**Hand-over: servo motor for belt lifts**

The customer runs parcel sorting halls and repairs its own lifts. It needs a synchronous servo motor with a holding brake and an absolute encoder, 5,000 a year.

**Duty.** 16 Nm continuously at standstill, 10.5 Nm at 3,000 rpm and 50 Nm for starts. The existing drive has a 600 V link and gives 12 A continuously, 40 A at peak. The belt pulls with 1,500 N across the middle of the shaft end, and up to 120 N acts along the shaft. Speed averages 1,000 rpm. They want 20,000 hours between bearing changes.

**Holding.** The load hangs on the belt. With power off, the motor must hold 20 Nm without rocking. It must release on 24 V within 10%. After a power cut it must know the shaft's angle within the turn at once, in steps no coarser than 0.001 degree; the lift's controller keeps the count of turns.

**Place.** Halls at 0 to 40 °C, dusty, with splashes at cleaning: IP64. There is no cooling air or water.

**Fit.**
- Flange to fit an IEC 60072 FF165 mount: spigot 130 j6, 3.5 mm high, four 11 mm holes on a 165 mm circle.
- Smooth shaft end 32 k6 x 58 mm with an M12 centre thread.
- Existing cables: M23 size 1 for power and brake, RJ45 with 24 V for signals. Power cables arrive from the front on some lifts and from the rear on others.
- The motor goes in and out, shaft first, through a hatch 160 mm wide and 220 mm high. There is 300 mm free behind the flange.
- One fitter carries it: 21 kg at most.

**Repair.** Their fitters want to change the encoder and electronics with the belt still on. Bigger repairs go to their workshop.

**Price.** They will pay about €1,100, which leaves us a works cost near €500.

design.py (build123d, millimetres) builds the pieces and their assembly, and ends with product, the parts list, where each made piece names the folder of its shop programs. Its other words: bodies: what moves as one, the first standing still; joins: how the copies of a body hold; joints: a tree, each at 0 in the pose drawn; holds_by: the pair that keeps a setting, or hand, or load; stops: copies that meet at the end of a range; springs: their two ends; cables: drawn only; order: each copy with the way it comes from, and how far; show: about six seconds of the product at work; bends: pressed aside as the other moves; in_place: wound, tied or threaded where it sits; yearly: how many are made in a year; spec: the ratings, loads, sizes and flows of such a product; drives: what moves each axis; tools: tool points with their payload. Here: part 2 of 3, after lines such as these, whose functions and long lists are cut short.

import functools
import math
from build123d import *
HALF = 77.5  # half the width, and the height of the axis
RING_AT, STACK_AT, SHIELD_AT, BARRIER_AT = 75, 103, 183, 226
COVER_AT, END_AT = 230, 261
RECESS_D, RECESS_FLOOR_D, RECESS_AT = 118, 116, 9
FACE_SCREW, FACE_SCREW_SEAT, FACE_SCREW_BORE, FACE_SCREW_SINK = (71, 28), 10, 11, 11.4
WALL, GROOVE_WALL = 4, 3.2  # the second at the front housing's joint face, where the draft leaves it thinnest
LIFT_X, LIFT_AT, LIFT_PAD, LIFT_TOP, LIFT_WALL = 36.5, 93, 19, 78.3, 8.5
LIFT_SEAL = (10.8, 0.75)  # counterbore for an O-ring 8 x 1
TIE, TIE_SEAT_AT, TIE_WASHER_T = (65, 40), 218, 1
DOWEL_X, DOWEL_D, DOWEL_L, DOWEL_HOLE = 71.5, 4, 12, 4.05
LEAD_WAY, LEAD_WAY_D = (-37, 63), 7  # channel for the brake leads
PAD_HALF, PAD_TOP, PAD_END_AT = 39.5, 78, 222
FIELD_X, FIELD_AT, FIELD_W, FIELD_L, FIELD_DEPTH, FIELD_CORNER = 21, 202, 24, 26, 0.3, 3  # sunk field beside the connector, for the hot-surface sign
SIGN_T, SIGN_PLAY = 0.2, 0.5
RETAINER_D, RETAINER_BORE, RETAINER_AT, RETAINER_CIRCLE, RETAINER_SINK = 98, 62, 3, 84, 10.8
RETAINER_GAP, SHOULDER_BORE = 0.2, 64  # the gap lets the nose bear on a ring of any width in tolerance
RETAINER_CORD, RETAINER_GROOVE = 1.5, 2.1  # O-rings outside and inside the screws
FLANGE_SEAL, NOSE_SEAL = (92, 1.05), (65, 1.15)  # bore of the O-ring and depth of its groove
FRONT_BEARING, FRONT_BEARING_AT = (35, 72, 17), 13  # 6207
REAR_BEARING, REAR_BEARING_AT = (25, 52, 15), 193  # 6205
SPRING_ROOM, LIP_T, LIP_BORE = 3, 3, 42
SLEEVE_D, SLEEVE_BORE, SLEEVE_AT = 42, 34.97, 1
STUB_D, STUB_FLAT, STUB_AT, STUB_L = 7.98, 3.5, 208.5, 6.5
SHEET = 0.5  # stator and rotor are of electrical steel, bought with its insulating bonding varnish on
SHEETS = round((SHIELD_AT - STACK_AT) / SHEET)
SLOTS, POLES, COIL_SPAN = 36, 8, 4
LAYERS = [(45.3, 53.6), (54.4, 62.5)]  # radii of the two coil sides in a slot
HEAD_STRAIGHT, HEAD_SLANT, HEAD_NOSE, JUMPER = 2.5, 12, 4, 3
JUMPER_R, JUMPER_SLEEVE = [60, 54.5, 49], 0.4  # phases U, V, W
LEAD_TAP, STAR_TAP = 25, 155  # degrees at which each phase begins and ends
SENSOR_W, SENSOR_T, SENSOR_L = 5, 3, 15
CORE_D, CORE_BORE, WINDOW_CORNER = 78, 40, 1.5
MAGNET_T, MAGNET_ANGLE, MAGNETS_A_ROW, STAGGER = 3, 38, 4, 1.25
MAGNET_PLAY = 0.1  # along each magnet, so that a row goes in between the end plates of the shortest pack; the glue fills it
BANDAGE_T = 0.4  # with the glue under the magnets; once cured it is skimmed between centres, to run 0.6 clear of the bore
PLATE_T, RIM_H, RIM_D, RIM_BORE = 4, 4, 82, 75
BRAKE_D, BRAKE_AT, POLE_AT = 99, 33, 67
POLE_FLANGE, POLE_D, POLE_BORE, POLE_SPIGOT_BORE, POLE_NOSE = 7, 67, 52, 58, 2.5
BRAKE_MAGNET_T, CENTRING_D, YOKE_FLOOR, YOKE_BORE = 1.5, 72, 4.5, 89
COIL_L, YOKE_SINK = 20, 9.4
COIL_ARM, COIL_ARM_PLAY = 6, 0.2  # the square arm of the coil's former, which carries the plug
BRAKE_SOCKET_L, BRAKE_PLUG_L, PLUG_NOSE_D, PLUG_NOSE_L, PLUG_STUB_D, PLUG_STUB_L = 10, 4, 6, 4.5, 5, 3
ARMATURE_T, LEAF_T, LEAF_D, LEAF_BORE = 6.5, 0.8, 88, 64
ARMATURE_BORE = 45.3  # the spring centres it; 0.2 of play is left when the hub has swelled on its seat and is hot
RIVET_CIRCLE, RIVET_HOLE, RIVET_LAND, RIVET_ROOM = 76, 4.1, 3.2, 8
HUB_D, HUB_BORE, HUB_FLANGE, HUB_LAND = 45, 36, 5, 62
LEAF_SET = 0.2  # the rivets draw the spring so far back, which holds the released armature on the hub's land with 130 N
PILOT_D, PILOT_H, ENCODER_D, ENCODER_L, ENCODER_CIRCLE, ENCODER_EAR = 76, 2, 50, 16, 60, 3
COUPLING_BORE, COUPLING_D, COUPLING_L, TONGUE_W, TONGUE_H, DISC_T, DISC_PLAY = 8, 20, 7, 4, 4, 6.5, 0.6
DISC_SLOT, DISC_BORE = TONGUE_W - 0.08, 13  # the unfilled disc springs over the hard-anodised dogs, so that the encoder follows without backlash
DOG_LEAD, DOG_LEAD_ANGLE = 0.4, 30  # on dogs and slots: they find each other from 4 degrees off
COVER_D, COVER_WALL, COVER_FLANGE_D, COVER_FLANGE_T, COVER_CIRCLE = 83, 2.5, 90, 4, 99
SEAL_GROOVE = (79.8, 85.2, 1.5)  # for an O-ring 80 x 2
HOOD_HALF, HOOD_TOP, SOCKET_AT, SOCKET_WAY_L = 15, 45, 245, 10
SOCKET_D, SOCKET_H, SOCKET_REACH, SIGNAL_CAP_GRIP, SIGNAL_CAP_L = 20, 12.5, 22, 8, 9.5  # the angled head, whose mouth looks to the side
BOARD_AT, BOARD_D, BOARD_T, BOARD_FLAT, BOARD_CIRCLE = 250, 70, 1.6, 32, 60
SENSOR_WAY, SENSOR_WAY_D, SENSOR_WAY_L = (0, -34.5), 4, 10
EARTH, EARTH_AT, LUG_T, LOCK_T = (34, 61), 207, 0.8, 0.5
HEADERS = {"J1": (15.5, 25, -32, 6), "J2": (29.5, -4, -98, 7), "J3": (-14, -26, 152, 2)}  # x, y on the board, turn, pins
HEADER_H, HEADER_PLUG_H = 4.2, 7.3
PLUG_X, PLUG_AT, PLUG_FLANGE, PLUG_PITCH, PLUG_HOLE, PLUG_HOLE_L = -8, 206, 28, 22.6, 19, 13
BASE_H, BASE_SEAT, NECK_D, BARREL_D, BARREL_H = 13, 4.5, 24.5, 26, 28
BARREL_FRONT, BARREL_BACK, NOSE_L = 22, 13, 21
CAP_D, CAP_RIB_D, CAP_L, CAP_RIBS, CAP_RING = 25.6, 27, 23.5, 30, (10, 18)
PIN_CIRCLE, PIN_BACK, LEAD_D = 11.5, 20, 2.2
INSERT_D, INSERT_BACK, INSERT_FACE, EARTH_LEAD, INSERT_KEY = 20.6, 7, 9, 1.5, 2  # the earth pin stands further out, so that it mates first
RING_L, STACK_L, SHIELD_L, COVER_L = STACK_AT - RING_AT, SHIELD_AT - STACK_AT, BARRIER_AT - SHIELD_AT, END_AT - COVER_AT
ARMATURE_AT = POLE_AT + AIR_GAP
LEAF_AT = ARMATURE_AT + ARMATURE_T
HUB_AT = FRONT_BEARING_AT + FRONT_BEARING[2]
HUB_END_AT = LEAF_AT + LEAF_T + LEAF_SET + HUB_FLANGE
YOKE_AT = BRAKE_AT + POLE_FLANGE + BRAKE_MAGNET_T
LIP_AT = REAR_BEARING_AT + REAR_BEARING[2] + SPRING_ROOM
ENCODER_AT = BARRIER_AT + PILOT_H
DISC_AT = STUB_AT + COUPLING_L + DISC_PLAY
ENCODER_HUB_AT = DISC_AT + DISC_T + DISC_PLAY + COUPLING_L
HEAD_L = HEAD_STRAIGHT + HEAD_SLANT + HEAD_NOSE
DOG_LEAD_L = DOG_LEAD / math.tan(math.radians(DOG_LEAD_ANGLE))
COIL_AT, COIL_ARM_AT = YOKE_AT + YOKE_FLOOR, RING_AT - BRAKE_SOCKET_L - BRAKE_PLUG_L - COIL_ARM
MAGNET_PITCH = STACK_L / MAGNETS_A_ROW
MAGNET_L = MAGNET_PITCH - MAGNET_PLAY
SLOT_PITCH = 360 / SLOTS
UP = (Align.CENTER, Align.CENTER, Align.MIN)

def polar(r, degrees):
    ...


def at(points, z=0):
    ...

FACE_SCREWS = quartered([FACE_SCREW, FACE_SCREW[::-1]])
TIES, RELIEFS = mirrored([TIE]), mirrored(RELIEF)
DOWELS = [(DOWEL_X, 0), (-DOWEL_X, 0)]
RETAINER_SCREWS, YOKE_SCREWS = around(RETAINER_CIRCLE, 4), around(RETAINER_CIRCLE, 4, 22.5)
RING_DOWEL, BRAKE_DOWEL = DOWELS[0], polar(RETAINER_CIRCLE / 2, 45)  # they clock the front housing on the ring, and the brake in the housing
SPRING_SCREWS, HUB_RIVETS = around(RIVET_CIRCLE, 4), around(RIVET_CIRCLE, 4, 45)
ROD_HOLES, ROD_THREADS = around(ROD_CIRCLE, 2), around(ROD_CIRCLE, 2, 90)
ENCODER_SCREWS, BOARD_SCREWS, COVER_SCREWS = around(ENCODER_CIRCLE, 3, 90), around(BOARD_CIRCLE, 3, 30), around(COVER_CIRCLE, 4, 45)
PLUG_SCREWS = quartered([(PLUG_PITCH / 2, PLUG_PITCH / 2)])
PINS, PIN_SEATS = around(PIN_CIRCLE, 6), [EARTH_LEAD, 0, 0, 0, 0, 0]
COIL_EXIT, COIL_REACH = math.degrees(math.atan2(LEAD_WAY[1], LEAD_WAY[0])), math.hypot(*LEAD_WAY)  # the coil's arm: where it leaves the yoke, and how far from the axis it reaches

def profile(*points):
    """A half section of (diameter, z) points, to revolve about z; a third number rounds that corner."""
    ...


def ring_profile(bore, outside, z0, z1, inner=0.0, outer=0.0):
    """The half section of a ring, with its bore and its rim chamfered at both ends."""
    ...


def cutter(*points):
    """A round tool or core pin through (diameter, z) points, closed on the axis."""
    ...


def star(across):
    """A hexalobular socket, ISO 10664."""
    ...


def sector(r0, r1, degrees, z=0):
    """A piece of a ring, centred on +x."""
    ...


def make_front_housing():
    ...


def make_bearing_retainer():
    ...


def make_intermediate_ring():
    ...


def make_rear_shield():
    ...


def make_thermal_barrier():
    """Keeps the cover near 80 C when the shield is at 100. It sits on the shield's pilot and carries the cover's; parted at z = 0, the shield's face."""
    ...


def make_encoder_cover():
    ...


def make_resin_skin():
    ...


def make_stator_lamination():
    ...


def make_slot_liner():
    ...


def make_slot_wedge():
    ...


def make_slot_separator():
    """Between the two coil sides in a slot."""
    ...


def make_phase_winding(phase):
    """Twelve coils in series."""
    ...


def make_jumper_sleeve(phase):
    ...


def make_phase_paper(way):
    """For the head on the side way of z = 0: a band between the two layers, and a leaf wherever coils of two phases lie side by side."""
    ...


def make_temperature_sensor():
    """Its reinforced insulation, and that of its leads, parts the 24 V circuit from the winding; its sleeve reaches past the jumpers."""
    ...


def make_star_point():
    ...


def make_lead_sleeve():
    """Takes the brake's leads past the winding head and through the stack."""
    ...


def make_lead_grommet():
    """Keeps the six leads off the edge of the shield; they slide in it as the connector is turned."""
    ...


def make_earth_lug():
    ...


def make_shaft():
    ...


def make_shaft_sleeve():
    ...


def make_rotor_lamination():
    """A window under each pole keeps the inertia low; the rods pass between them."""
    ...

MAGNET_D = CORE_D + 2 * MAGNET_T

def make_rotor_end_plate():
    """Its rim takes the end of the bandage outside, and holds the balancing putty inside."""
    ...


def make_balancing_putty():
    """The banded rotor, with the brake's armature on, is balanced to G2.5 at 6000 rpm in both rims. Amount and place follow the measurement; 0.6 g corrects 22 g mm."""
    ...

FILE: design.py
def make_rotor_magnet():
    with BuildPart() as magnet:
        extrude(sector(CORE_D / 2, MAGNET_D / 2, MAGNET_ANGLE), MAGNET_L, dir=(0, 0, 1))
    return magnet.part


def make_bandage():
    reach = PLATE_T + RIM_H - 0.5
    under = [(RIM_D, -reach), (RIM_D, -2.5), (MAGNET_D, -1)]
    under += [(d, STACK_L - z) for d, z in under[::-1]]
    with BuildPart() as bandage:
        revolve(profile(*under, *[(d + 2 * BANDAGE_T, z) for d, z in under[::-1]]), Axis.Z)
    return bandage.part


SECURING_BORE, SECURING_D, SECURING_L, SECURING_LIP = RIM_D + 2 * BANDAGE_T + 0.1, MAGNET_D + 2 * BANDAGE_T, 5.8, 1


def make_securing_ring():
    """Bonded over the end of the bandage, and cured with it; z = 0 is its outer face, whose bevel leads the rotor into the bore."""
    with BuildPart() as ring:
        revolve(profile((RIM_BORE + 3, 0), (SECURING_D - 1.2, 0), (SECURING_D, 1), (SECURING_D, SECURING_L), (SECURING_BORE + 0.6, SECURING_L), (SECURING_BORE, SECURING_L - 0.6),
                        (SECURING_BORE, SECURING_LIP), (RIM_BORE + 3, SECURING_LIP)), Axis.Z)
    return ring.part


# ---------------------------------------------------------------- brake

POLE_L, YOKE_L, CENTRING_L, HUB_L = POLE_AT - BRAKE_AT, POLE_AT - YOKE_AT, BRAKE_MAGNET_T + YOKE_FLOOR, HUB_END_AT - HUB_AT
POLE_SPIGOT, YOKE_SLOT, YOKE_SLOT_L = SHOULDER_BORE - 0.2, COIL_ARM + 2 * COIL_ARM_PLAY, POLE_AT - COIL_ARM_AT + COIL_ARM_PLAY


def make_brake_pole():
    """The inner pole. The retainer's screws draw its flange onto the housing's shoulder, and a dowel keys it there; its spigot stops short of the bearing."""
    with BuildPart() as pole:
        revolve(profile((POLE_SPIGOT_BORE, -POLE_NOSE), (POLE_SPIGOT - 0.8, -POLE_NOSE), (POLE_SPIGOT, 0.4 - POLE_NOSE), (POLE_SPIGOT, 0), (BRAKE_D - 1, 0), (BRAKE_D, 0.5),
                        (BRAKE_D, POLE_FLANGE - 0.5), (BRAKE_D - 1, POLE_FLANGE), (POLE_D, POLE_FLANGE), (POLE_D, POLE_L - 0.4), (POLE_D - 0.8, POLE_L), (POLE_BORE + 0.8, POLE_L),
                        (POLE_BORE, POLE_L - 0.4), (POLE_BORE, 0), (POLE_SPIGOT_BORE, 0)), Axis.Z)
        with Locations(*at(RETAINER_SCREWS, POLE_FLANGE)):
            Hole(5 / 2)  # M5
        with Locations(*[Location(p, (180, 0, 0)) for p in at(YOKE_SCREWS)]):
            CounterSinkHole(4.5 / 2, YOKE_SINK / 2, counter_sink_angle=90)
        with Locations((*BRAKE_DOWEL, POLE_FLANGE)):
            Hole(DOWEL_D / 2 + 0.01)
    return pole.part


def make_brake_yoke():
    with BuildPart() as yoke:
        revolve(profile((CENTRING_D + 1, 0), (BRAKE_D - 1, 0), (BRAKE_D, 0.5), (BRAKE_D, YOKE_L - 0.4), (BRAKE_D - 0.8, YOKE_L), (YOKE_BORE + 0.8, YOKE_L), (YOKE_BORE, YOKE_L - 0.4),
                        (YOKE_BORE, YOKE_FLOOR), (CENTRING_D, YOKE_FLOOR), (CENTRING_D, 0.5)), Axis.Z)
        with Locations(*at(YOKE_SCREWS, YOKE_FLOOR)):
            Hole(4 / 2, YOKE_FLOOR)  # M4
        # The coil's arm comes down this slot as the coil goes in
        with Locations(Location((0, 0, YOKE_L), (0, 0, COIL_EXIT))):
            Box(BRAKE_D, YOKE_SLOT, YOKE_SLOT_L, align=(Align.MIN, Align.CENTER, Align.MAX), mode=Mode.SUBTRACT)
    return yoke.part


def make_centring_ring():
    """Brass, so that it doesn't short the magnet."""
    with BuildPart() as ring:
        revolve(ring_profile(POLE_D + 0.15, CENTRING_D - 0.15, 0, CENTRING_L, 0.6, 0.4), Axis.Z)
    return ring.part


def make_brake_magnet():
    with BuildPart() as magnet:
        revolve(ring_profile(CENTRING_D + 0.2, BRAKE_D - 2, 0, BRAKE_MAGNET_T), Axis.Z)
        with Locations(*at(YOKE_SCREWS)):
            Hole(5 / 2)
    return magnet.part


def make_brake_coil():
    """Its former has an arm along +x, which holds the plug in line with the socket and encloses both leads."""
    arm, outside = COIL_ARM_AT - COIL_AT, YOKE_BORE / 2 - 0.2
    with BuildPart() as coil:
        revolve(ring_profile(POLE_D + 0.4, 2 * outside, 0, COIL_L, 0.8, 0.8), Axis.Z)
        with BuildSketch(Plane.XY.offset(arm)):
            with Locations((COIL_REACH, 0)):
                Rectangle(COIL_REACH - outside + 1, COIL_ARM, align=(Align.MAX, Align.CENTER))
                Circle(4)
        extrude(amount=COIL_ARM)
        with Locations((COIL_REACH, 0, arm + COIL_ARM)):
            Hole(PLUG_STUB_D / 2, PLUG_STUB_L)
        with Locations((COIL_REACH, 0, arm + COIL_ARM - PLUG_STUB_L + 1)):
            Box(COIL_REACH - outside, 3.2, 1.6, align=(Align.MAX, Align.CENTER, Align.CENTER), mode=Mode.SUBTRACT)
    return coil.part


def make_brake_socket():
    """z = 0 bears on the ring's web. Dowel and register enter first and lead the plug into its funnel, so that the front end goes on, and comes off, with no lead to handle."""
    with BuildPart() as socket:
        add(cutter((LEAD_WAY_D - 0.1, -WALL), (LEAD_WAY_D - 0.1, 0), (9, 0), (9, BRAKE_SOCKET_L)))
        with BuildSketch(Plane.XY.offset(BRAKE_SOCKET_L)):
            add(keyed_nose(PLUG_NOSE_D))
        extrude(amount=-PLUG_NOSE_L - 0.5, mode=Mode.SUBTRACT)
        add(cutter((PLUG_NOSE_D - 2, BRAKE_SOCKET_L - 1.8), (PLUG_NOSE_D + 1.6, BRAKE_SOCKET_L)), mode=Mode.SUBTRACT)
    return socket.part


def make_brake_plug():
    with BuildPart() as plug:
        extrude(keyed_nose(PLUG_NOSE_D + 0.04), -PLUG_NOSE_L)
        chamfer(plug.faces().sort_by(Axis.Z)[0].edges(), 0.6)
        add(cutter((8, 0), (8, BRAKE_PLUG_L), (PLUG_STUB_D + 0.04, BRAKE_PLUG_L), (PLUG_STUB_D + 0.04, BRAKE_PLUG_L + PLUG_STUB_L - 0.3), (PLUG_STUB_D - 0.6, BRAKE_PLUG_L + PLUG_STUB_L)))
    return plug.part


def keyed_nose(diameter):
    with BuildSketch() as nose:
        Circle(diameter / 2)
        with Locations((0, diameter / 2)):
            Rectangle(diameter, 1.6, mode=Mode.SUBTRACT)
    return nose.sketch


def make_brake_armature():
    """z = 0 is the friction face."""
    with BuildPart() as armature:
        revolve(ring_profile(ARMATURE_BORE, BRAKE_D, 0, ARMATURE_T, 0.4, 0.4), Axis.Z)
        with Locations(*at(SPRING_SCREWS)):
            Hole(4 / 2)  # M4
        with Locations(*at(HUB_RIVETS)):
            Hole(RIVET_ROOM / 2)
    return armature.part


def make_brake_spring():
    """Screwed to the armature and riveted to the hub in turn, so that it carries the torque without play."""
    with BuildPart() as spring:
        with BuildSketch():
            Circle(LEAF_D / 2)
            Circle(LEAF_BORE / 2, mode=Mode.SUBTRACT)
            with Locations(*SPRING_SCREWS, *HUB_RIVETS):
                Circle(RIVET_HOLE / 2, mode=Mode.SUBTRACT)
        extrude(amount=LEAF_T)
    return spring.part


def make_brake_hub():
    """z = 0 bears on the bearing's inner ring."""
    land, flange = LEAF_AT - HUB_AT, HUB_L - HUB_FLANGE
    with BuildPart() as hub:
        revolve(profile((HUB_BORE + 1, 0), (HUB_D - 1, 0), (HUB_D, 0.5), (HUB_D, land), (HUB_LAND, land), (HUB_LAND, flange), (LEAF_D - 0.8, flange), (LEAF_D, flange + 0.4),
                        (LEAF_D, HUB_L - 0.4), (LEAF_D - 0.8, HUB_L), (HUB_BORE + 2, HUB_L), (HUB_BORE, HUB_L - 1), (HUB_BORE, 0.5)), Axis.Z)
        with Locations(*at(HUB_RIVETS, HUB_L)):
            CounterBoreHole(RIVET_HOLE / 2, RIVET_ROOM / 2, HUB_FLANGE - RIVET_LAND)
        with Locations(*at(SPRING_SCREWS, HUB_L)):
            Hole(RIVET_ROOM / 2)
    return hub.part


# ---------------------------------------------------------------- encoder drive and board

def bevelled(plane, width, z_root, z_tip, lead):
    """The section of a dog or a slot, whose width changes by lead on each side at z_tip."""
    side = [(width / 2, z_root), (width / 2, z_tip - math.copysign(DOG_LEAD_L, z_tip - z_root)), (width / 2 + lead, z_tip)]
    with BuildSketch(plane) as section:
        Polygon(*side, *[(-x, z) for x, z in side[::-1]], align=None)
    return section.sketch


def make_coupling_hub():
    with BuildPart() as hub:
        Cylinder(COUPLING_D, COUPLING_L, align=UP)
        extrude(bevelled(Plane.YZ, TONGUE_W, COUPLING_L, COUPLING_L + TONGUE_H, -DOG_LEAD), COUPLING_D, both=True)
        revolve(ring_profile(COUPLING_BORE, COUPLING_D, 0, COUPLING_L + TONGUE_H, 0.4, 0.3), Axis.Z, mode=Mode.INTERSECT)
        with Locations(Location((0, COUPLING_D / 2, COUPLING_L / 2), (-90, 0, 0))):
            Hole(3 / 2, COUPLING_D / 2)  # M3
    return hub.part


def disc_moulding():
    """Parted at half height."""
    with BuildPart() as blank:
        revolve(profile((DISC_BORE + 0.15, 0), (COUPLING_D - 0.15, 0), (COUPLING_D, DISC_T / 2), (COUPLING_D - 0.15, DISC_T), (DISC_BORE + 0.15, DISC_T), (DISC_BORE, DISC_T / 2)), Axis.Z)
    return blank.part


def make_coupling_disc():
    with BuildPart() as disc:
        add(disc_moulding())
        for plane, floor, mouth in ((Plane.YZ, TONGUE_H, 0), (Plane.XZ, DISC_T - TONGUE_H, DISC_T)):
            extrude(bevelled(plane, DISC_SLOT, floor, mouth, DOG_LEAD), COUPLING_D, both=True, mode=Mode.SUBTRACT)
    return disc.part


ENCODER_NOSE = ENCODER_HUB_AT + 0.5 - ENCODER_AT


def make_encoder():
    with BuildPart() as encoder:
        add(cutter((ENCODER_D - 1, -2.5), (ENCODER_D - 0.04, -2), (ENCODER_D - 0.04, ENCODER_L - 1), (ENCODER_D - 2, ENCODER_L)))
        with BuildSketch():
            with PolarLocations(ENCODER_CIRCLE / 2 - 4, 3, 90):
                SlotCenterToCenter(8, 9)
            with PolarLocations(ENCODER_CIRCLE / 2, 3, 90):
                SlotCenterToCenter(1.5, 3.4, rotation=90, mode=Mode.SUBTRACT)
        extrude(amount=ENCODER_EAR)
        add(cutter((COUPLING_D + 8, -3), (COUPLING_D + 8, ENCODER_NOSE), (8.04, ENCODER_NOSE), (8.04, ENCODER_NOSE + 1), (14.04, ENCODER_NOSE + 1), (14.04, ENCODER_L - 3)), mode=Mode.SUBTRACT)
        # Way for the key to the coupling's set screw
        with Locations((0, 0, ENCODER_HUB_AT - COUPLING_L / 2 - ENCODER_AT + 2)):
            Box(ENCODER_D, 5, 4, align=(Align.MIN, Align.CENTER, Align.MAX), mode=Mode.SUBTRACT)
    return encoder.part


def make_encoder_shaft():
    tip = ENCODER_HUB_AT - STUB_L - ENCODER_AT
    with BuildPart() as shaft:
        add(cutter((STUB_D - 1, tip), (STUB_D, tip + 0.5), (STUB_D, ENCODER_NOSE + 1.02), (14, ENCODER_NOSE + 1.02), (14, ENCODER_L - 3.02)))
        with Locations((STUB_FLAT, 0, tip)):
            Box(2, STUB_D, STUB_L - 1, align=(Align.MIN, Align.CENTER, Align.MIN), mode=Mode.SUBTRACT)
    return shaft.part


def make_interface_board():
    with BuildPart() as board:
        with BuildSketch():
            Circle(BOARD_D / 2)
            with Locations((0, BOARD_FLAT)):
                Rectangle(BOARD_D, BOARD_D, align=(Align.CENTER, Align.MIN), mode=Mode.SUBTRACT)
            with Locations(*BOARD_SCREWS):
                Circle(3.2 / 2, mode=Mode.SUBTRACT)
        extrude(amount=BOARD_T)
    return board.part


def make_header(name):
    """JST GH, upright. No two have the same number of pins, so that the plugs can't be mixed up."""
    pins = HEADERS[name][3]
    with BuildPart() as header:
        Box(1.25 * pins + 3.25, 4.25, HEADER_H, align=UP)
        with Locations((0, 0, 1)):
            Box(1.25 * pins + 1.25, 3, HEADER_H, align=UP, mode=Mode.SUBTRACT)
    return header.part


def make_header_plug(name):
    pins = HEADERS[name][3]
    with BuildPart() as plug:
        with Locations((0, 0, 1)):
            Box(1.25 * pins + 1.25, 3.04, HEADER_PLUG_H - 1, align=UP)
        with Locations((0, 0, HEADER_H)):
            Box(1.25 * pins + 2.5, 4.1, HEADER_PLUG_H - HEADER_H, align=UP)
    return plug.part


def signal_mouth(reach):
    """The plane across the signal socket's head, so far from the axis of its thread."""
    return Plane((0, -reach, SOCKET_H), x_dir=(1, 0, 0), z_dir=(0, -1, 0))


def make_signal_socket():
    """RJ45 in a sealed, angled M20 x 1.5 housing. Its plug and cable leave to the side, 48.5 below the power connector's."""
    with BuildPart() as socket:
        add(cutter((17, -9), (17, -6), (20, -6), (20, 0), (26, 0), (26, 3), (SOCKET_D - 3, 3), (SOCKET_D - 3, SOCKET_H)))
        revolve(ring_profile(20, 24.2, 0, 1.15), Axis.Z, mode=Mode.SUBTRACT)
        with Locations(signal_mouth(0)):
            add(cutter((SOCKET_D - 3, -10.5), (SOCKET_D, -9), (SOCKET_D, SOCKET_REACH - 1), (SOCKET_D - 1, SOCKET_REACH)))
        with BuildSketch(signal_mouth(SOCKET_REACH)):
            Rectangle(11.9, 6.9)  # IEC 60603-7
            with Locations((0, 4.4)):
                Rectangle(6.3, 3.2)
        extrude(amount=-15, mode=Mode.SUBTRACT)
    return socket.part


def make_signal_cap():
    with BuildPart() as cap:
        add(cutter((SOCKET_D + 3, 0), (SOCKET_D + 3, SIGNAL_CAP_L - 1), (SOCKET_D + 1, SIGNAL_CAP_L)))
        Cylinder(SOCKET_D / 2 - 0.05, SIGNAL_CAP_GRIP, align=UP, mode=Mode.SUBTRACT)
    return cap.part


# ---------------------------------------------------------------- power connector: z is up, the mouth looks along -x

def make_connector_base():
    with BuildPart() as base:
        with BuildSketch():
            RectangleRounded(PLUG_FLANGE, PLUG_FLANGE, 2.5)
        extrude(amount=BASE_H)
        add(cutter((40, 0), (40, 5), (30, 8.5), (NECK_D + 1, BASE_H - 1.5), (NECK_D + 0.5, BASE_H)), mode=Mode.INTERSECT)
        with Locations(*at(PLUG_SCREWS, BASE_SEAT)):
            Cylinder(3.3, BASE_H, align=UP, mode=Mode.SUBTRACT)
            Hole(3.2 / 2)
        add(cutter((PLUG_HOLE, 0), (PLUG_HOLE, 5), (22.6, 5), (22.6, 7), (21.6, 7), (21.6, BASE_H)), mode=Mode.SUBTRACT)
        revolve(ring_profile(20, 24.2, 0, 1.15), Axis.Z, mode=Mode.SUBTRACT)
    return base.part


def make_connector_elbow():
    along, crest = Plane((0, 0, BARREL_H), x_dir=(0, 1, 0), z_dir=(-1, 0, 0)), BARREL_H + BARREL_D / 2
    mitre = Plane((0, 0, BARREL_H), z_dir=(-1, 0, 1))
    with BuildPart() as barrel:
        with Locations(along):
            add(cutter((BARREL_D, -BARREL_BACK), (BARREL_D, BARREL_FRONT - 0.7), (BARREL_D - 1.4, BARREL_FRONT), (23, BARREL_FRONT), (23, BARREL_FRONT + NOSE_L - 0.5), (22, BARREL_FRONT + NOSE_L)))
        split(bisect_by=mitre.offset(-0.2), keep=Keep.TOP)
    with BuildPart() as elbow:
        add(cutter((22.58, 5.01), (22.58, 6.99), (21.58, 6.99), (21.58, BASE_H + 0.01), (NECK_D - 0.8, BASE_H + 0.01), (NECK_D, BASE_H + 0.6), (BARREL_D - 0.4, BARREL_H - 3), (BARREL_D - 0.4, crest)))
        split(bisect_by=mitre, keep=Keep.BOTTOM)
        add(barrel.part)
        # Ribs along the top and down the back
        with BuildSketch(Plane.XZ):
            Polygon((1.5 - BARREL_FRONT, crest + 0.5), (1.5 - BARREL_FRONT, crest - 4), (BARREL_BACK - 5, crest - 4), (BARREL_BACK - 5, BASE_H + 3), (BARREL_BACK - 1.5, BASE_H + 3),
                    (BARREL_BACK, BASE_H + 7), (BARREL_BACK, crest - 0.5), (BARREL_BACK - 1, crest + 0.5), align=None)
        extrude(amount=4.5, both=True)
        with BuildPart(mode=Mode.SUBTRACT):
            Cylinder(PLUG_HOLE / 2, BARREL_H, align=UP)
            with Locations(along):
                Sphere(PLUG_HOLE / 2 + 0.2)
                add(cutter((INSERT_D, 0), (INSERT_D, BARREL_FRONT + NOSE_L)))
        # Key for the insert
        with Locations(along), Locations((0, INSERT_D / 2, BARREL_FRONT - INSERT_BACK)):
            Box(INSERT_KEY, 1.2, INSERT_BACK + INSERT_FACE, align=UP)
    return elbow.part


def make_contact_insert():
    """Each crimp barrel lies deep in a chamber of its own, and each pin in a well: 7.7 of creepage or more. A groove keys it in the elbow, and a rib keys the cable's plug."""
    with BuildPart() as insert:
        revolve(profile((0, -INSERT_BACK), (INSERT_D - 1, -INSERT_BACK), (INSERT_D, 0.5 - INSERT_BACK), (INSERT_D, NOSE_L - 1), (INSERT_D - 2, NOSE_L - 1), (INSERT_D - 2, INSERT_FACE), (0, INSERT_FACE)), Axis.Z)
        for pin, seat in zip(PINS, PIN_SEATS):
            with Locations(pin):
                add(cutter((3.6, -INSERT_BACK), (3.6, seat), (2, seat), (2, INSERT_FACE - 2), (3.2, INSERT_FACE - 2), (3.2, INSERT_FACE)), mode=Mode.SUBTRACT)
        with Locations((0, INSERT_D / 2, -INSERT_BACK)):
            Box(INSERT_KEY + 0.1, 1.4, INSERT_BACK + INSERT_FACE, align=UP, mode=Mode.SUBTRACT)
        with Locations((0, 1.4 - INSERT_D / 2, INSERT_FACE)):
            Box(INSERT_KEY, 1.8, NOSE_L - 1 - INSERT_FACE, align=UP)
    return insert.part


def make_contact_pin():
    """z = 0 is the floor of its chamber; the crimp barrel lies behind it."""
    with BuildPart() as pin:
        add(cutter((3.2, PIN_BACK - BARREL_FRONT), (3.2, 0), (2, 0), (2, 17), (0.8, 18)))
    return pin.part


def make_connector_cap():
    """z = 0 is its mouth."""
    with BuildPart() as cap:
        add(cutter((CAP_D - 1, 0), (CAP_D, 0.6), (CAP_D, CAP_L - 0.8), (CAP_D - 1.6, CAP_L)))
        with PolarLocations(CAP_RIB_D / 2 - 0.9, CAP_RIBS):
            add(cutter((0.4, CAP_L - 7), (1.8, CAP_L - 4.5), (1.8, CAP_L - 1), (0.8, CAP_L - 0.3)))
        # Eye for a tether
        with BuildSketch(Plane.XY.offset(CAP_L - 3)):
            with Locations((CAP_D / 2 - 0.4, 0)):
                Circle(2.4)
        extrude(amount=2.8)
        with Locations((CAP_D / 2 + 0.2, 0, CAP_L)):
            Hole(0.7, 4)
        # Sunk ring in the end face
        revolve(ring_profile(*CAP_RING, CAP_L - 0.4, CAP_L), Axis.Z, mode=Mode.SUBTRACT)
        Cylinder(23 / 2, NOSE_L, align=UP, mode=Mode.SUBTRACT)
    return cap.part


# ---------------------------------------------------------------- standard parts

def raceways(bearing):
    """Pitch circle, ball, and the shoulders of the inner and the outer ring, as diameters."""
    bore, outside, _ = bearing
    pitch, ball = (bore + outside) / 2, 0.3 * (outside - bore)
    return pitch, ball, pitch - 0.63 * ball, pitch + 0.75 * ball


def make_inner_ring(bearing):
    (bore, _, width), (pitch, ball, shoulder, _) = bearing, raceways(bearing)
    with BuildPart() as ring:
        revolve(ring_profile(bore, shoulder, 0, width, 0.7, 0.3), Axis.Z)
        with Locations((0, 0, width / 2)):
            Torus(pitch / 2, ball / 2 + 0.02, mode=Mode.SUBTRACT)
    return ring.part


def make_outer_ring(bearing):
    (_, outside, width), (pitch, ball, _, shoulder) = bearing, raceways(bearing)
    with BuildPart() as ring:
        revolve(ring_profile(shoulder, outside, 0, width, 0, 0.7), Axis.Z)
        with Locations((0, 0, width / 2)):
            Torus(pitch / 2, ball / 2)
    return ring.part


def make_bearing_seal(bearing):
    _, _, lip, rim = raceways(bearing)
    with BuildPart() as seal:
        revolve(profile((lip + 0.1, 1.7), (lip + 0.1, 1), (lip + 2, 1), (lip + 3, 0.4), (rim, 0.4), (rim, 1.7)), Axis.Z)
    return seal.part


def make_wave_spring():
    """Four waves of 0.5 strip, 4.5 high when free."""
    rise = (SPRING_ROOM + 0.1 - 0.5) / 2
    with BuildPart() as spring:
        for start in range(0, 360, 90):
            rims = [Edge.make_spline([(*polar(r, start + a), rise * (1 - math.cos(math.radians(4 * a))) - 0.05) for a in range(0, 91, 5)],
                                     tangents=[(*polar(1, start + 90), 0), (*polar(1, start + 180), 0)]) for r in (22.5, 25.5)]
            add(Solid.extrude(Face.make_surface_from_curves(*rims), (0, 0, 0.5)))
    return spring.part


def make_cap_screw(d, length, torx=0.0):
    head = {3: 5.5, 4: 7, 6: 10}[d]
    with BuildPart() as screw:
        add(cutter((0.8 * d, -length), (d, 0.1 * d - length), (d, 0), (head, 0), (head, 0.9 * d), (0.9 * head, d)))
        with BuildSketch(Plane.XY.offset(d)):
            add(star(torx)) if torx else RegularPolygon({3: 2.5, 4: 3, 6: 5}[d] / 2, 6, major_radius=False)
        extrude(amount=-0.55 * d, mode=Mode.SUBTRACT)
    return screw.part


def make_countersunk_screw(d, length, head, torx=0.0):
    land = 0.4 * bool(torx)
    with BuildPart() as screw:
        add(cutter((0.8 * d, -length), (d, 0.1 * d - length), (d, (d - head) / 2 - land), (head, -land), *[(head, 0)] * bool(torx)))
        with BuildSketch():
            add(star(torx)) if torx else RegularPolygon(2.5 / 2, 6, major_radius=False)
        extrude(amount=-0.4 * d, mode=Mode.SUBTRACT)
    return screw.part


def make_set_screw():
    with BuildPart() as screw:
        add(cutter((2.3, -5), (3, -4.64), (3, 0)))
        with BuildSketch():
            RegularPolygon(1.5 / 2, 6, major_radius=False)
        extrude(amount=-1.6, mode=Mode.SUBTRACT)
    return screw.part


def make_dowel():
    with BuildPart() as pin:
        add(cutter((DOWEL_D - 0.8, 0), (DOWEL_D, 0.4), (DOWEL_D, DOWEL_L - 0.4), (DOWEL_D - 0.8, DOWEL_L)))
    return pin.part

def make_rivet():
    grip = RIVET_LAND + LEAF_T
    with BuildPart() as rivet:
        with BuildSketch(Plane.XZ):
            with BuildLine():
                Polyline((3.5, 0), (2, 0), (2, -grip), (3.5, -grip))
                RadiusArc((3.5, -grip), (0, -grip - 2.4), 3.76)
                Line((0, -grip - 2.4), (0, 2.4))
                RadiusArc((0, 2.4), (3.5, 0), 3.76)
            make_face()
        revolve(axis=Axis.Z)
    return rivet.part


def make_washer(bore, outside, thickness):
    with BuildPart() as washer:
        revolve(ring_profile(bore, outside, 0, thickness), Axis.Z)
    return washer.part


def make_o_ring(bore, cord):
    with BuildPart() as ring:
        Torus((bore + cord) / 2, cord / 2)
    return ring.part


def make_hot_surface_sign():
    with BuildPart() as sign:
        with BuildSketch():
            RectangleRounded(FIELD_W - 2 * SIGN_PLAY, FIELD_L - 2 * SIGN_PLAY, FIELD_CORNER - SIGN_PLAY)
        extrude(amount=SIGN_T)
    return sign.part


def make_lifting_plug():
    with BuildPart() as plug:
        add(cutter((7, -8), (8, -7.5), (8, 0), (12, 0), (11, 0.6)))
        add(cutter((7.5, 0.6), (5.5, -0.6), (4, -1.5)), mode=Mode.SUBTRACT)
        with BuildSketch():
            RegularPolygon(4 / 2, 6, major_radius=False)
        extrude(amount=-5.5, mode=Mode.SUBTRACT)
    return plug.part


# ---------------------------------------------------------------- assembly

AXIS = Location(Plane((0, 0, HALF), x_dir=(0, 1, 0), z_dir=(1, 0, 0)))
PLUG = Location((PLUG_AT, PLUG_X, HALF + PAD_TOP))
MOUTH = PLUG * Location(Plane((-BARREL_FRONT, 0, BARREL_H), x_dir=(0, 1, 0), z_dir=(-1, 0, 0)))


def place(station, xy=(0, 0), turn=0):
    """On the motor's axis, or beside it, with z toward the rear."""
    return AXIS * Location((*xy, station), (0, 0, turn))


def facing(station, xy=(0, 0), turn=0):
    """The same, with z toward the shaft end."""
    return place(station, xy, turn) * Rotation(0, 180, 0)


def upright(station, x, y):
    """On top of the motor, with z up."""
    return place(station, (x, y)) * Rotation(-90, 0, 0)


BOARD = facing(BOARD_AT + BOARD_T)
SOCKET = upright(SOCKET_AT, 0, HOOD_TOP) * Rotation(0, 0, 90)  # its mouth looks along x
SENSOR_Y, SENSOR_AT = -LAYERS[1][1] * math.cos(math.radians(0.43 * SLOT_PITCH)), SHIELD_AT + HEAD_STRAIGHT + HEAD_SLANT - 5
JUMPER_AT = SHIELD_AT + HEAD_L + JUMPER + JUMPER_SLEEVE
LUG = facing(EARTH_AT, EARTH, -30)
HEADER = {name: BOARD * Location((x, y, BOARD_T), (0, 0, turn)) for name, (x, y, turn, _) in HEADERS.items()}
DOWEL_PLACES = [*[(z, p) for z in (STACK_AT, SHIELD_AT) for p in DOWELS], (RING_AT, RING_DOWEL), (BRAKE_AT, BRAKE_DOWEL)]
MAGNET_PLACES = [(STACK_AT + MAGNET_PLAY / 2 + k * MAGNET_PITCH, (pole + 0.5) * 360 / POLES + (k - (MAGNETS_A_ROW - 1) / 2) * STAGGER) for pole in range(POLES) for k in range(MAGNETS_A_ROW)]

if __name__ == "__main__":
    stator_sheet, rotor_sheet, liner, wedge, magnet = make_stator_lamination(), make_rotor_lamination(), make_slot_liner(), make_slot_wedge(), make_rotor_magnet()
    end_plate, securing_ring, coupling_hub, seal, rivet, dowel = make_rotor_end_plate(), make_securing_ring(), make_coupling_hub(), make_bearing_seal(FRONT_BEARING), make_rivet(), make_dowel()
    face_screw, tie_screw, rod, retainer_screw, yoke_screw = make_cap_screw(6, 80, 5.6), make_cap_screw(6, 130), make_cap_screw(4, 90), make_countersunk_screw(5, 35, 9.5, 4.5), make_countersunk_screw(4, 12, 8.96)
    m3x6, m3x8, m3x10, m4x16, set_screw, pin = make_cap_screw(3, 6), make_cap_screw(3, 8), make_cap_screw(3, 10), make_cap_screw(4, 16), make_set_screw(), make_contact_pin()
    rear_seal, socket_seal, cover_seal, separator, putty = make_bearing_seal(REAR_BEARING), make_o_ring(20, 1.5), make_o_ring(80, 2), make_slot_separator(), make_balancing_putty()
    assembly = Compound(children=[
        place(0) * make_front_housing(),  # Front housing-1
        place(RETAINER_AT) * make_bearing_retainer(),  # Bearing retainer-1
        place(RING_AT) * make_intermediate_ring(),  # Intermediate ring-1
        place(SHIELD_AT) * make_rear_shield(),  # Rear shield-1
        place(BARRIER_AT) * make_thermal_barrier(),  # Thermal barrier-1
        place(COVER_AT) * make_encoder_cover(),  # Encoder cover-1
        *[facing(FACE_SCREW_SEAT, p) * face_screw for p in FACE_SCREWS],  # Housing screw
        *[facing(RETAINER_AT + (RETAINER_SINK - 9.5) / 2 - 0.4, p) * retainer_screw for p in RETAINER_SCREWS],  # Retainer screw
        place(RECESS_AT - (FLANGE_SEAL[1] + RETAINER_GAP) / 2) * make_o_ring(FLANGE_SEAL[0], RETAINER_CORD),  # Retainer flange seal-1
        place(FRONT_BEARING_AT - NOSE_SEAL[1] / 2) * make_o_ring(NOSE_SEAL[0], RETAINER_CORD),  # Retainer nose seal-1
        *[place(TIE_SEAT_AT, p) * make_washer(6.2, 9.9, TIE_WASHER_T) for p in TIES],  # Sealing washer
        *[place(TIE_SEAT_AT + TIE_WASHER_T, p) * tie_screw for p in TIES],  # Tie screw
        *[place(z - DOWEL_L / 2, p) * dowel for z, p in DOWEL_PLACES],  # Dowel
        upright(LIFT_AT, LIFT_X, LIFT_TOP) * make_lifting_plug(),  # Lifting plug-1
        upright(LIFT_AT, LIFT_X, LIFT_TOP - LIFT_SEAL[1] / 2) * make_o_ring(8, 1),  # Lifting seal-1
        upright(FIELD_AT, FIELD_X, PAD_TOP - FIELD_DEPTH) * make_hot_surface_sign(),  # Hot-surface sign-1
        *[place(STACK_AT + k * SHEET) * stator_sheet for k in range(SHEETS)],  # Stator lamination
        place(STACK_AT) * make_resin_skin(),  # Resin skin-1
        *[place(STACK_AT, turn=k * SLOT_PITCH) * liner for k in range(SLOTS)],  # Slot liner
        *[place(STACK_AT, turn=k * SLOT_PITCH) * wedge for k in range(SLOTS)],  # Slot wedge
        *[place(STACK_AT, turn=k * SLOT_PITCH) * separator for k in range(SLOTS)],  # Slot separator
        place(STACK_AT) * make_phase_winding(0),  # Winding U-1
        place(STACK_AT) * make_phase_winding(1),  # Winding V-1
        place(STACK_AT) * make_phase_winding(2),  # Winding W-1
        place(STACK_AT) * make_phase_paper(-1),  # Front phase paper-1
        place(SHIELD_AT) * make_phase_paper(1),  # Rear phase paper-1
        place(STACK_AT) * make_jumper_sleeve(0),  # Jumper sleeve U-1
        place(STACK_AT) * make_jumper_sleeve(1),  # Jumper sleeve V-1
        place(STACK_AT) * make_jumper_sleeve(2),  # Jumper sleeve W-1
        place(SENSOR_AT, (0, SENSOR_Y)) * make_temperature_sensor(),  # Temperature sensor-1
        place(JUMPER_AT, (-JUMPER_R[1], 0)) * make_star_point(),  # Star point-1
        place(0, LEAD_WAY) * make_lead_sleeve(),  # Lead sleeve-1
        PLUG * Rotation(0, 0, 90) * make_lead_grommet(),  # Lead grommet-1
        LUG * make_earth_lug(),  # Earth lug-1
        facing(EARTH_AT - LUG_T, EARTH) * make_washer(4.3, 8, LOCK_T),  # Lock washer-1
        facing(EARTH_AT - LUG_T - LOCK_T, EARTH) * make_cap_screw(4, 8),  # Earth screw-1
        place(0) * make_shaft(),  # Shaft-1
        place(SLEEVE_AT) * make_shaft_sleeve(),  # Shaft sleeve-1
        *[place(STACK_AT + k * SHEET) * rotor_sheet for k in range(SHEETS)],  # Rotor lamination
        facing(STACK_AT) * end_plate,  # Rotor end plate-1
        place(SHIELD_AT, turn=90) * end_plate,  # Rotor end plate-2
        *[*[facing(STACK_AT - PLATE_T, p) * rod for p in ROD_HOLES], *[place(SHIELD_AT + PLATE_T, p) * rod for p in ROD_THREADS]],  # Rotor rod
        *[place(z, turn=a) * magnet for z, a in MAGNET_PLACES],  # Rotor magnet
        place(STACK_AT) * make_bandage(),  # Bandage-1
        place(STACK_AT - PLATE_T - RIM_H - SECURING_LIP) * securing_ring,  # Securing ring-1
        facing(SHIELD_AT + PLATE_T + RIM_H + SECURING_LIP) * securing_ring,  # Securing ring-2
        facing(STACK_AT, turn=-45) * putty,  # Balancing putty-1
        place(SHIELD_AT, turn=225) * putty,  # Balancing putty-2
        place(FRONT_BEARING_AT) * make_inner_ring(FRONT_BEARING),  # Front bearing inner ring-1
        place(FRONT_BEARING_AT) * make_outer_ring(FRONT_BEARING),  # Front bearing outer ring-1
        place(FRONT_BEARING_AT) * seal,  # Front bearing seal-1
        facing(HUB_AT) * seal,  # Front bearing seal-2
        place(REAR_BEARING_AT) * make_inner_ring(REAR_BEARING),  # Rear bearing inner ring-1
        place(REAR_BEARING_AT) * make_outer_ring(REAR_BEARING),  # Rear bearing outer ring-1
        place(REAR_BEARING_AT) * rear_seal,  # Rear bearing seal-1
        facing(LIP_AT - SPRING_ROOM) * rear_seal,  # Rear bearing seal-2
        place(LIP_AT - SPRING_ROOM) * make_wave_spring(),  # Wave spring-1
        place(BRAKE_AT) * make_brake_pole(),  # Brake pole-1
        place(BRAKE_AT + POLE_FLANGE) * make_centring_ring(),  # Brake centring ring-1
        place(BRAKE_AT + POLE_FLANGE) * make_brake_magnet(),  # Brake magnet-1
        place(YOKE_AT) * make_brake_yoke(),  # Brake yoke-1
        place(COIL_AT, turn=COIL_EXIT) * make_brake_coil(),  # Brake coil-1
        facing(RING_AT, LEAD_WAY) * make_brake_socket(),  # Brake socket-1
        facing(RING_AT - BRAKE_SOCKET_L, LEAD_WAY) * make_brake_plug(),  # Brake plug-1
        *[facing(BRAKE_AT + 0.22, p) * yoke_screw for p in YOKE_SCREWS],  # Yoke screw
        place(ARMATURE_AT) * make_brake_armature(),  # Brake armature-1
        place(LEAF_AT) * make_brake_spring(),  # Brake spring-1
        place(HUB_AT) * make_brake_hub(),  # Brake hub-1
        *[place(LEAF_AT + LEAF_T, p) * make_cap_screw(4, 6) for p in SPRING_SCREWS],  # Spring screw
        *[facing(LEAF_AT + LEAF_SET, p) * rivet for p in HUB_RIVETS],  # Rivet
        place(STUB_AT) * coupling_hub,  # Coupling hub-1
        facing(ENCODER_HUB_AT, turn=-90) * coupling_hub,  # Coupling hub-2
        place(DISC_AT) * make_coupling_disc(),  # Coupling disc-1
        upright(STUB_AT + COUPLING_L / 2, 0, STUB_FLAT + 5) * set_screw,  # Set screw-1
        place(ENCODER_HUB_AT - COUPLING_L / 2, (STUB_FLAT + 5, 0)) * Rotation(0, 90, 0) * set_screw,  # Set screw-2
        place(ENCODER_AT) * make_encoder(),  # Encoder-1
        place(ENCODER_AT) * make_encoder_shaft(),  # Encoder shaft-1
        *[place(ENCODER_AT + ENCODER_EAR, p) * m3x8 for p in ENCODER_SCREWS],  # Encoder screw
        BOARD * make_interface_board(),  # Interface board-1
        *[facing(BOARD_AT, p) * m3x6 for p in BOARD_SCREWS],  # Board screw
        HEADER["J1"] * make_header("J1"),  # Link header-1
        HEADER["J2"] * make_header("J2"),  # Encoder header-1
        HEADER["J3"] * make_header("J3"),  # Sensor header-1
        HEADER["J1"] * make_header_plug("J1"),  # Six-way plug-1
        HEADER["J2"] * make_header_plug("J2"),  # Seven-way plug-1
        HEADER["J3"] * make_header_plug("J3"),  # Two-way plug-1
        *[place(z + SEAL_GROOVE[2] / 2) * cover_seal for z in (COVER_AT, BARRIER_AT)],  # Cover seal
        *[place(COVER_AT + COVER_FLANGE_T, p) * m4x16 for p in COVER_SCREWS],  # Cover screw
        SOCKET * make_signal_socket(),  # Signal socket-1
        SOCKET * Location(signal_mouth(SOCKET_REACH - SIGNAL_CAP_GRIP)) * make_signal_cap(),  # Signal cap-1
        *[spot * Location((0, 0, 0.575)) * socket_seal for spot in (PLUG, SOCKET)],  # Socket seal
        PLUG * make_connector_base(),  # Connector base-1
        PLUG * make_connector_elbow(),  # Connector elbow-1
        *[PLUG * Location((*p, BASE_SEAT)) * m3x10 for p in PLUG_SCREWS],  # Connector screw
        MOUTH * make_contact_insert(),  # Contact insert-1
        *[MOUTH * Location((*p, seat)) * pin for p, seat in zip(PINS, PIN_SEATS)],  # Contact pin
        MOUTH * Rotation(0, 0, 24) * make_connector_cap(),  # Connector cap-1
    ])


def copies(name, count, first=1):
    return [f"{name}-{k}" for k in range(first, first + count)]


def point(x, y, station):
    return [station, x, HALF + y]


def lead(d, colour, *way):
    """A cable through (x, y, station, direction) on the stator, or (body, x, y, station, direction)."""
    rows = [p if isinstance(p[0], str) else ("stator", *p) for p in way]
    return {"d": d, "finish": colour + " plastic", "through": [[body, point(x, y, z), [dz, dx, dy]] for body, x, y, z, (dx, dy, dz) in rows]}


def to_pin(k):
    """The way up through the connector's base and round its elbow to a pin."""
    x, y = PLUG_X + PINS[k][0], -PINS[k][1]
    return [(x, PAD_TOP - 5, PLUG_AT + y, (0, 1, 0)), ("elbow", x, PAD_TOP + BARREL_H + y - 9, PLUG_AT + y, (0, 1, 0)),
            ("elbow", x, PAD_TOP + BARREL_H + y, PLUG_AT + y - 9, (0, 0, -1)), ("elbow", x, PAD_TOP + BARREL_H + y, PLUG_AT - PIN_BACK - PIN_SEATS[k], (0, 0, -1))]


def round_the_axis(radius, degrees, station, way=1):
    """A cable's point where it runs round the axis; way 1 is from x toward y."""
    return *polar(radius, degrees), station, (*polar(way, degrees + 90), 0)


def phase_lead(phase, k, colour):
    """It lies in a slack arc behind its jumper ring, which gives way as the connector is turned."""
    radius = JUMPER_R[phase]
    return lead(LEAD_D, colour, (*polar(radius, LEAD_TAP), JUMPER_AT, (*polar(1, LEAD_TAP + 90), 0.5)), *[round_the_axis(radius, a, JUMPER_AT + 4) for a in (45, 72)], *to_pin(k))


def star_lead(phase):
    x, y = polar(JUMPER_R[phase], STAR_TAP)
    return lead(LEAD_D, "white", (x, y, JUMPER_AT, (-0.4, -1, 0.4)), (-JUMPER_R[1] + LEAD_D * (phase - 1), 7, JUMPER_AT + 2, (0, -1, 0)))


def coil_lead(side, colour):
    """From the brake's coil, inside its arm, to the brake plug."""
    station, (x, y) = COIL_ARM_AT + COIL_ARM - PLUG_STUB_L + 1, polar(0.7 * side, COIL_EXIT + 90)
    ends = [polar(r, COIL_EXIT) for r in (YOKE_BORE / 2 - 0.2, COIL_REACH - PLUG_STUB_D / 2)]
    return lead(1.3, colour, *[(x + u, y + v, station, (*polar(1, COIL_EXIT), 0)) for u, v in ends])


def brake_lead(side, k, colour):
    """From the brake socket through the stack to a pin."""
    sleeve = [(LEAD_WAY[0] + side, LEAD_WAY[1], z, (0, 0, 1)) for z in (RING_AT + WALL, SHIELD_AT + 2)]
    return lead(1.3, colour, *sleeve, (PLUG_X - 12, 63.5, PLUG_AT - 8 - side, (1, 0.1, 0.3)), *to_pin(k))


def to_header(name, across=0.0):
    end = (AXIS.inverse() * HEADER[name] * Location((across, 0, HEADER_PLUG_H))).position
    return end.X, end.Y, end.Z, (0, 0, 1)


def link_lead(d, colour, across, aside):
    """From the signal socket to J1: the data pairs, or a core of the 24 V supply."""
    return lead(d, colour, (-aside, HOOD_TOP - 9, SOCKET_AT, (0, -1, 0)), (-9, 29 + aside, SOCKET_AT - 8, (-1, -0.3, 0)), to_header("J1", across))


def sensor_lead(side):
    """Double-insulated; through the shield, and in a loop beside the encoder, so that the cover can be lifted and unplugged."""
    x, y = SENSOR_WAY[0] + side, SENSOR_WAY[1]
    radius, low, high = 34.8 - side, ENCODER_AT + 5.5, ENCODER_AT + 11.5
    loop = [*[round_the_axis(radius, a, low, -1) for a in (260, 225, 190)], (*polar(radius, 184.5), (low + high) / 2, (0, 0, 1)), *[round_the_axis(radius, a, high) for a in (190, 230, 270)]]
    return lead(1.2, "yellow", (side, SENSOR_Y - SENSOR_T / 2, SENSOR_AT + SENSOR_L, (0, 0, 1)), (x, y - 14, BARRIER_AT - 12, (0, 1, 0)), (x, y, BARRIER_AT - 6, (0, 0, 1)), (x, y, ENCODER_AT + 1, (0, 0, 1)),
                *loop, to_header("J3", side))


def encoder_lead():
    """Three pairs and a screen, laid the long way round the encoder, so that the cover can be lifted."""
    station = ENCODER_AT + 7.3
    return lead(2.4, "black", (*polar(ENCODER_D / 2, 60), station, (1, -0.2, 0)), *[round_the_axis(28.5, a, station, -1) for a in range(24, -159, -45)], to_header("J2"))


def put(names, way, travel, **more):
    return {"put": [names] if isinstance(names, str) else names, "from": way, "travel": travel, **more}


def screw_thread(d, pitch, start, end, male=True):
    return [{"male": male, "d": d, "pitch": pitch, "from": [0, 0, start], "to": [0, 0, end]}]


def made(folder, material, finish, **more):
    return {"folder": folder, "material": material, "finish": finish, **more}


def bought(name, material, finish, grams, **more):
    return {"bought": name, "material": material, "finish": finish, "grams": grams, **more}


FRONT, REAR, TOP = [-1, 0, 0], [1, 0, 0], [0, 0, 1]
PAINT = "#4a4e52 paint"  # anthracite, RAL 7016
STATOR_SHEETS, ROTOR_SHEETS, MAGNETS = copies("Stator lamination", SHEETS), copies("Rotor lamination", SHEETS), copies("Rotor magnet", len(MAGNET_PLACES))
LINERS, WEDGES, SEPARATORS = copies("Slot liner", SLOTS), copies("Slot wedge", SLOTS), copies("Slot separator", SLOTS)
WINDINGS, JUMPER_SLEEVES, PAPERS = [f"Winding {p}-1" for p in "UVW"], [f"Jumper sleeve {p}-1" for p in "UVW"], ["Front phase paper-1", "Rear phase paper-1"]
PAPER, SLEEVING = "phase paper, aramid laminate 0.25, class F, die-cut, for the ", "braided glass silk insulating sleeve 3, 4 kV, class F, for phase "
WIRE = "enamelled copper wire 2 x 1.06, class 180, 132 turns, 10.1 A, phase "
# The inner rings are tight on the shaft and run hotter than the outer ones: both bearings have C3 clearance, and seals and grease for that heat
BEARING_6207, BEARING_6205 = [f"ball bearing {size}, C3, FKM seals, polyurea grease to 150 C" for size in ("6207-2RS 35x72x17", "6205-2RS 25x52x15")]
ENCODER, CONNECTOR = "absolute rotary encoder, 20 bit, BiSS-C, 5 V 0.5 W, to 115 C", "angled rotatable power receptacle M23, size 1, 630 V 30 A"

product = {
    "name": "Synchronous servo motor, 16 Nm, with holding brake and absolute encoder",
    "yearly": 5000,
    "pieces": {
        "Front housing": made("front_housing", "aluminium A380", PAINT, inside="aluminium"),  # flange face and spigot are masked and stay bare
        "Bearing retainer": made("bearing_retainer", "aluminium A380", "aluminium"),
        "Intermediate ring": made("intermediate_ring", "aluminium A380", PAINT),
        "Rear shield": made("rear_shield", "aluminium A380", PAINT),
        "Encoder cover": made("encoder_cover", "aluminium A380", PAINT),
        "Thermal barrier": made("thermal_barrier", "PPS-GF40", "black plastic"),
        "Stator lamination": made("stator_lamination", "electrical steel M400-50A", "steel"),
        "Shaft": made("shaft", "steel C45", "steel"),
        "Shaft sleeve": made("shaft_sleeve", "bearing steel 100Cr6", "steel"),
        "Rotor lamination": made("rotor_lamination", "electrical steel M400-50A", "steel"),
        "Rotor end plate": made("rotor_end_plate", "aluminium 6061-T6", "aluminium"),
        "Securing ring": made("securing_ring", "stainless steel 304", "stainless steel"),
        "Brake pole": made("brake_pole", "mild steel S235", "steel"),
        "Brake yoke": made("brake_yoke", "mild steel S235", "steel"),
        "Brake centring ring": made("brake_centring_ring", "brass C360", "brass"),
        "Brake armature": made("brake_armature", "mild steel S235", "steel"),
        "Brake spring": made("brake_spring", "stainless spring steel 301", "stainless steel", flexible=True),
        "Brake hub": made("brake_hub", "aluminium 6061-T6", "aluminium"),
        "Coupling hub": made("coupling_hub", "aluminium 6061-T6", "aluminium"),
        "Coupling disc": made("coupling_disc", "PPSU", "black plastic"),
        "Interface board": made("interface_board", "FR4", "green plastic"),
        "Winding U": bought(WIRE + "U", "copper", "copper", 620),
        "Winding V": bought(WIRE + "V", "copper", "copper", 620),
        "Winding W": bought(WIRE + "W", "copper", "copper", 620),
        "Slot liner": bought("creased slot liner, aramid laminate 0.25, class F", "aramid paper", "#e8dfc0 plastic", 1),
        "Slot wedge": bought("slot wedge strip, glass laminate 0.8, class F", "glass laminate", "#c9b46a plastic", 0.4),
        "Slot separator": bought("slot separator strip, aramid board 0.8, class F", "aramid paper", "#e8dfc0 plastic", 0.3),
        "Front phase paper": bought(PAPER + "front head", "aramid paper", "#e8dfc0 plastic", 3),
        "Rear phase paper": bought(PAPER + "rear head", "aramid paper", "#e8dfc0 plastic", 3),
        **{f"Jumper sleeve {p}": bought(SLEEVING + p, "glass fibre", "white plastic", 2.5, flexible=True) for p in "UVW"},
        "Resin skin": bought("impregnating resin, epoxy, class F, cured on the stack and painted", "epoxy resin", PAINT, 25),
        "Temperature sensor": bought("Pt1000 winding sensor with reinforced insulation to IEC 61800-5-1: polyimide film, two sleeves and double-insulated leads, 4 kV", "glass fibre", "white plastic", 1),
        "Star point": bought("insulated parallel crimp splice 6 mm2", "copper", "yellow plastic", 2),
        "Lead sleeve": bought("glass silk insulating sleeve 5, class F", "glass fibre", "white plastic", 3),
        "Lead grommet": bought("multiple grommet 19, six holes", "silicone", "black rubber", 1),
        "Brake socket": bought("round two-pole socket for blind mating, keyed, 3 A", "PA6", "black plastic", 1),
        "Brake plug": bought("round two-pole plug for blind mating, keyed, 3 A", "PA6", "white plastic", 1),
        "Earth lug": bought("ring terminal M4, 1.5 mm2", "copper", "zinc steel", 1),
        "Rotor magnet": bought("arc magnet NdFeB N38UH, R39 x 3 x 19.9, length within 0.05", "NdFeB", "nickel", 12),
        "Bandage": bought("glass fibre banding tape, resin-impregnated, two layers", "glass fibre", "#d8d2a8 plastic", 19),
        "Balancing putty": bought("two-part epoxy balancing putty, class F", "epoxy resin", "#3a6a9a plastic", 0.6),
        "Brake magnet": bought("ring magnet, sintered NdFeB N30SH, 1.1 T, 97 x 72 x 1.5, ground within 0.01", "NdFeB", "nickel", 36),
        "Brake coil": bought("potted magnet coil 24 V 0.9 A, 910 turns, on a former with a plug arm", "copper", "copper", 305),
        "Front bearing inner ring": bought(BEARING_6207, "bearing steel 100Cr6", "steel", 95),
        "Front bearing outer ring": bought(BEARING_6207, "bearing steel 100Cr6", "steel", 185),
        "Front bearing seal": bought(BEARING_6207, "rubber FKM", "#1650a8 plastic", 4),
        "Rear bearing inner ring": bought(BEARING_6205, "bearing steel 100Cr6", "steel", 40),
        "Rear bearing outer ring": bought(BEARING_6205, "bearing steel 100Cr6", "steel", 85),
        "Rear bearing seal": bought(BEARING_6205, "rubber FKM", "#1650a8 plastic", 2),
        "Wave spring": bought("wave spring washer 51 x 45 x 0.5 for a 52 bearing, free height 4.5, 150 N", "spring steel", "blackened steel", 2, flexible=True),
        "Encoder": bought(ENCODER, "aluminium", "aluminium", 85),
        "Encoder shaft": bought(ENCODER, "stainless steel", "stainless steel", 15),
        "Link header": bought("JST GH header BM06B-GHS", "PA6", "#e8e0c8 plastic", 0.3),
        "Encoder header": bought("JST GH header BM07B-GHS", "PA6", "#e8e0c8 plastic", 0.3),
        "Sensor header": bought("JST GH header BM02B-GHS", "PA6", "#e8e0c8 plastic", 0.2),
        "Six-way plug": bought("JST GH plug GHR-06V", "PBT", "white plastic", 0.2),
        "Seven-way plug": bought("JST GH plug GHR-07V", "PBT", "white plastic", 0.2),
        "Two-way plug": bought("JST GH plug GHR-02V", "PBT", "white plastic", 0.1),
        "Signal socket": bought("sealed RJ45 socket M20, angled and rotatable, with 24 V contacts, IP67, to 105 C", "zinc", "nickel", 45, threads=screw_thread(20, 1.5, 0, -6)),
        "Signal cap": bought("push-on dust cap 22", "LDPE", "black plastic", 2),
        "Connector base": bought(CONNECTOR, "zinc", PAINT, 28),
        "Connector elbow": bought(CONNECTOR, "zinc", PAINT, 85, threads=[{"male": True, "d": 23, "pitch": 1, "from": [-BARREL_FRONT, 0, BARREL_H], "to": [-BARREL_FRONT - NOSE_L, 0, BARREL_H]}]),
        "Contact insert": bought("M23 contact insert, 5 poles and leading earth, keyed, 630 V", "PA6", "#b03020 plastic", 6),
        "Contact pin": bought("crimp contact pin 2 mm, 30 A", "brass", "gold", 0.6),
        "Connector cap": bought("protective screw cap M23 x 1", "LDPE", PAINT, 4, threads=screw_thread(23, 1, 0, NOSE_L, False)),
        "Lifting plug": bought("screw plug M8 with a sealing collar and a 4 mm hexagon socket", "PA6", PAINT, 0.4, threads=screw_thread(8, 1.25, 0, -8)),
        "Hot-surface sign": bought("self-adhesive hot-surface sign ISO 7010 W017, printed aluminium 23 x 25 x 0.2, to 150 C", "aluminium", "#f2c200 paint", 0.3),
        "Housing screw": bought("ISO 14579 hexalobular socket head screw M6x80, 8.8", "steel", "zinc steel", 20, threads=screw_thread(6, 1, -56, -80)),
        "Retainer screw": bought("ISO 14581 hexalobular countersunk screw M5x35, 8.8, with a sealing coat under its head", "steel", "zinc steel", 5, threads=screw_thread(5, 0.8, -3, -35)),
        "Tie screw": {"bought": "ISO4762 M6x130"},
        "Rotor rod": {"bought": "ISO4762 M4x90"},
        "Yoke screw": {"bought": "ISO10642 M4x12", "material": "stainless steel 304", "finish": "stainless steel"},
        "Earth screw": {"bought": "ISO4762 M4x8"},
        "Cover screw": {"bought": "ISO4762 M4x16", "material": "stainless steel 304", "finish": "stainless steel"},  # stainless, which carries little heat
        "Connector screw": {"bought": "ISO4762 M3x10", "finish": PAINT},
        "Encoder screw": {"bought": "ISO4762 M3x8"},
        "Board screw": {"bought": "ISO4762 M3x6"},
        "Set screw": {"bought": "ISO4026 M3x5"},
        "Dowel": {"bought": "ISO2338 4x12"},
        "Spring screw": {"bought": "ISO4762 M4x6"},
        "Rivet": {"bought": "RIVET 4x4"},
        "Cover seal": {"bought": "ORING 80x2", "material": "rubber FKM"},
        "Retainer flange seal": {"bought": "ORING 92x1.5", "material": "rubber FKM"},
        "Retainer nose seal": {"bought": "ORING 65x1.5", "material": "rubber FKM"},
        "Lifting seal": {"bought": "ORING 8x1", "material": "rubber FKM"},
        "Sealing washer": bought("DIN 7603 A 6x10 sealing washer", "copper", "copper", 0.4),
        "Lock washer": bought("DIN 6798 A 4.3 serrated lock washer", "spring steel", "zinc steel", 0.2),
        "Socket seal": {"bought": "ORING 20x1.5", "material": "rubber FKM"},
    },
    "bodies": {
        "stator": ["Front housing-1"],
        "rotor": ["Shaft-1", "Shaft sleeve-1", *ROTOR_SHEETS, *copies("Rotor end plate", 2), *copies("Rotor rod", 4), *MAGNETS, "Bandage-1", *copies("Securing ring", 2), *copies("Balancing putty", 2),
                  "Front bearing inner ring-1", "Rear bearing inner ring-1", "Brake hub-1", "Brake spring-1", *copies("Rivet", len(HUB_RIVETS)),
                  *copies("Coupling hub", 2), "Coupling disc-1", *copies("Set screw", 2), "Encoder shaft-1"],
        "armature": ["Brake armature-1", *copies("Spring screw", len(SPRING_SCREWS))],
        "elbow": ["Connector elbow-1", "Contact insert-1", *copies("Contact pin", 6), "Connector cap-1"],
    },
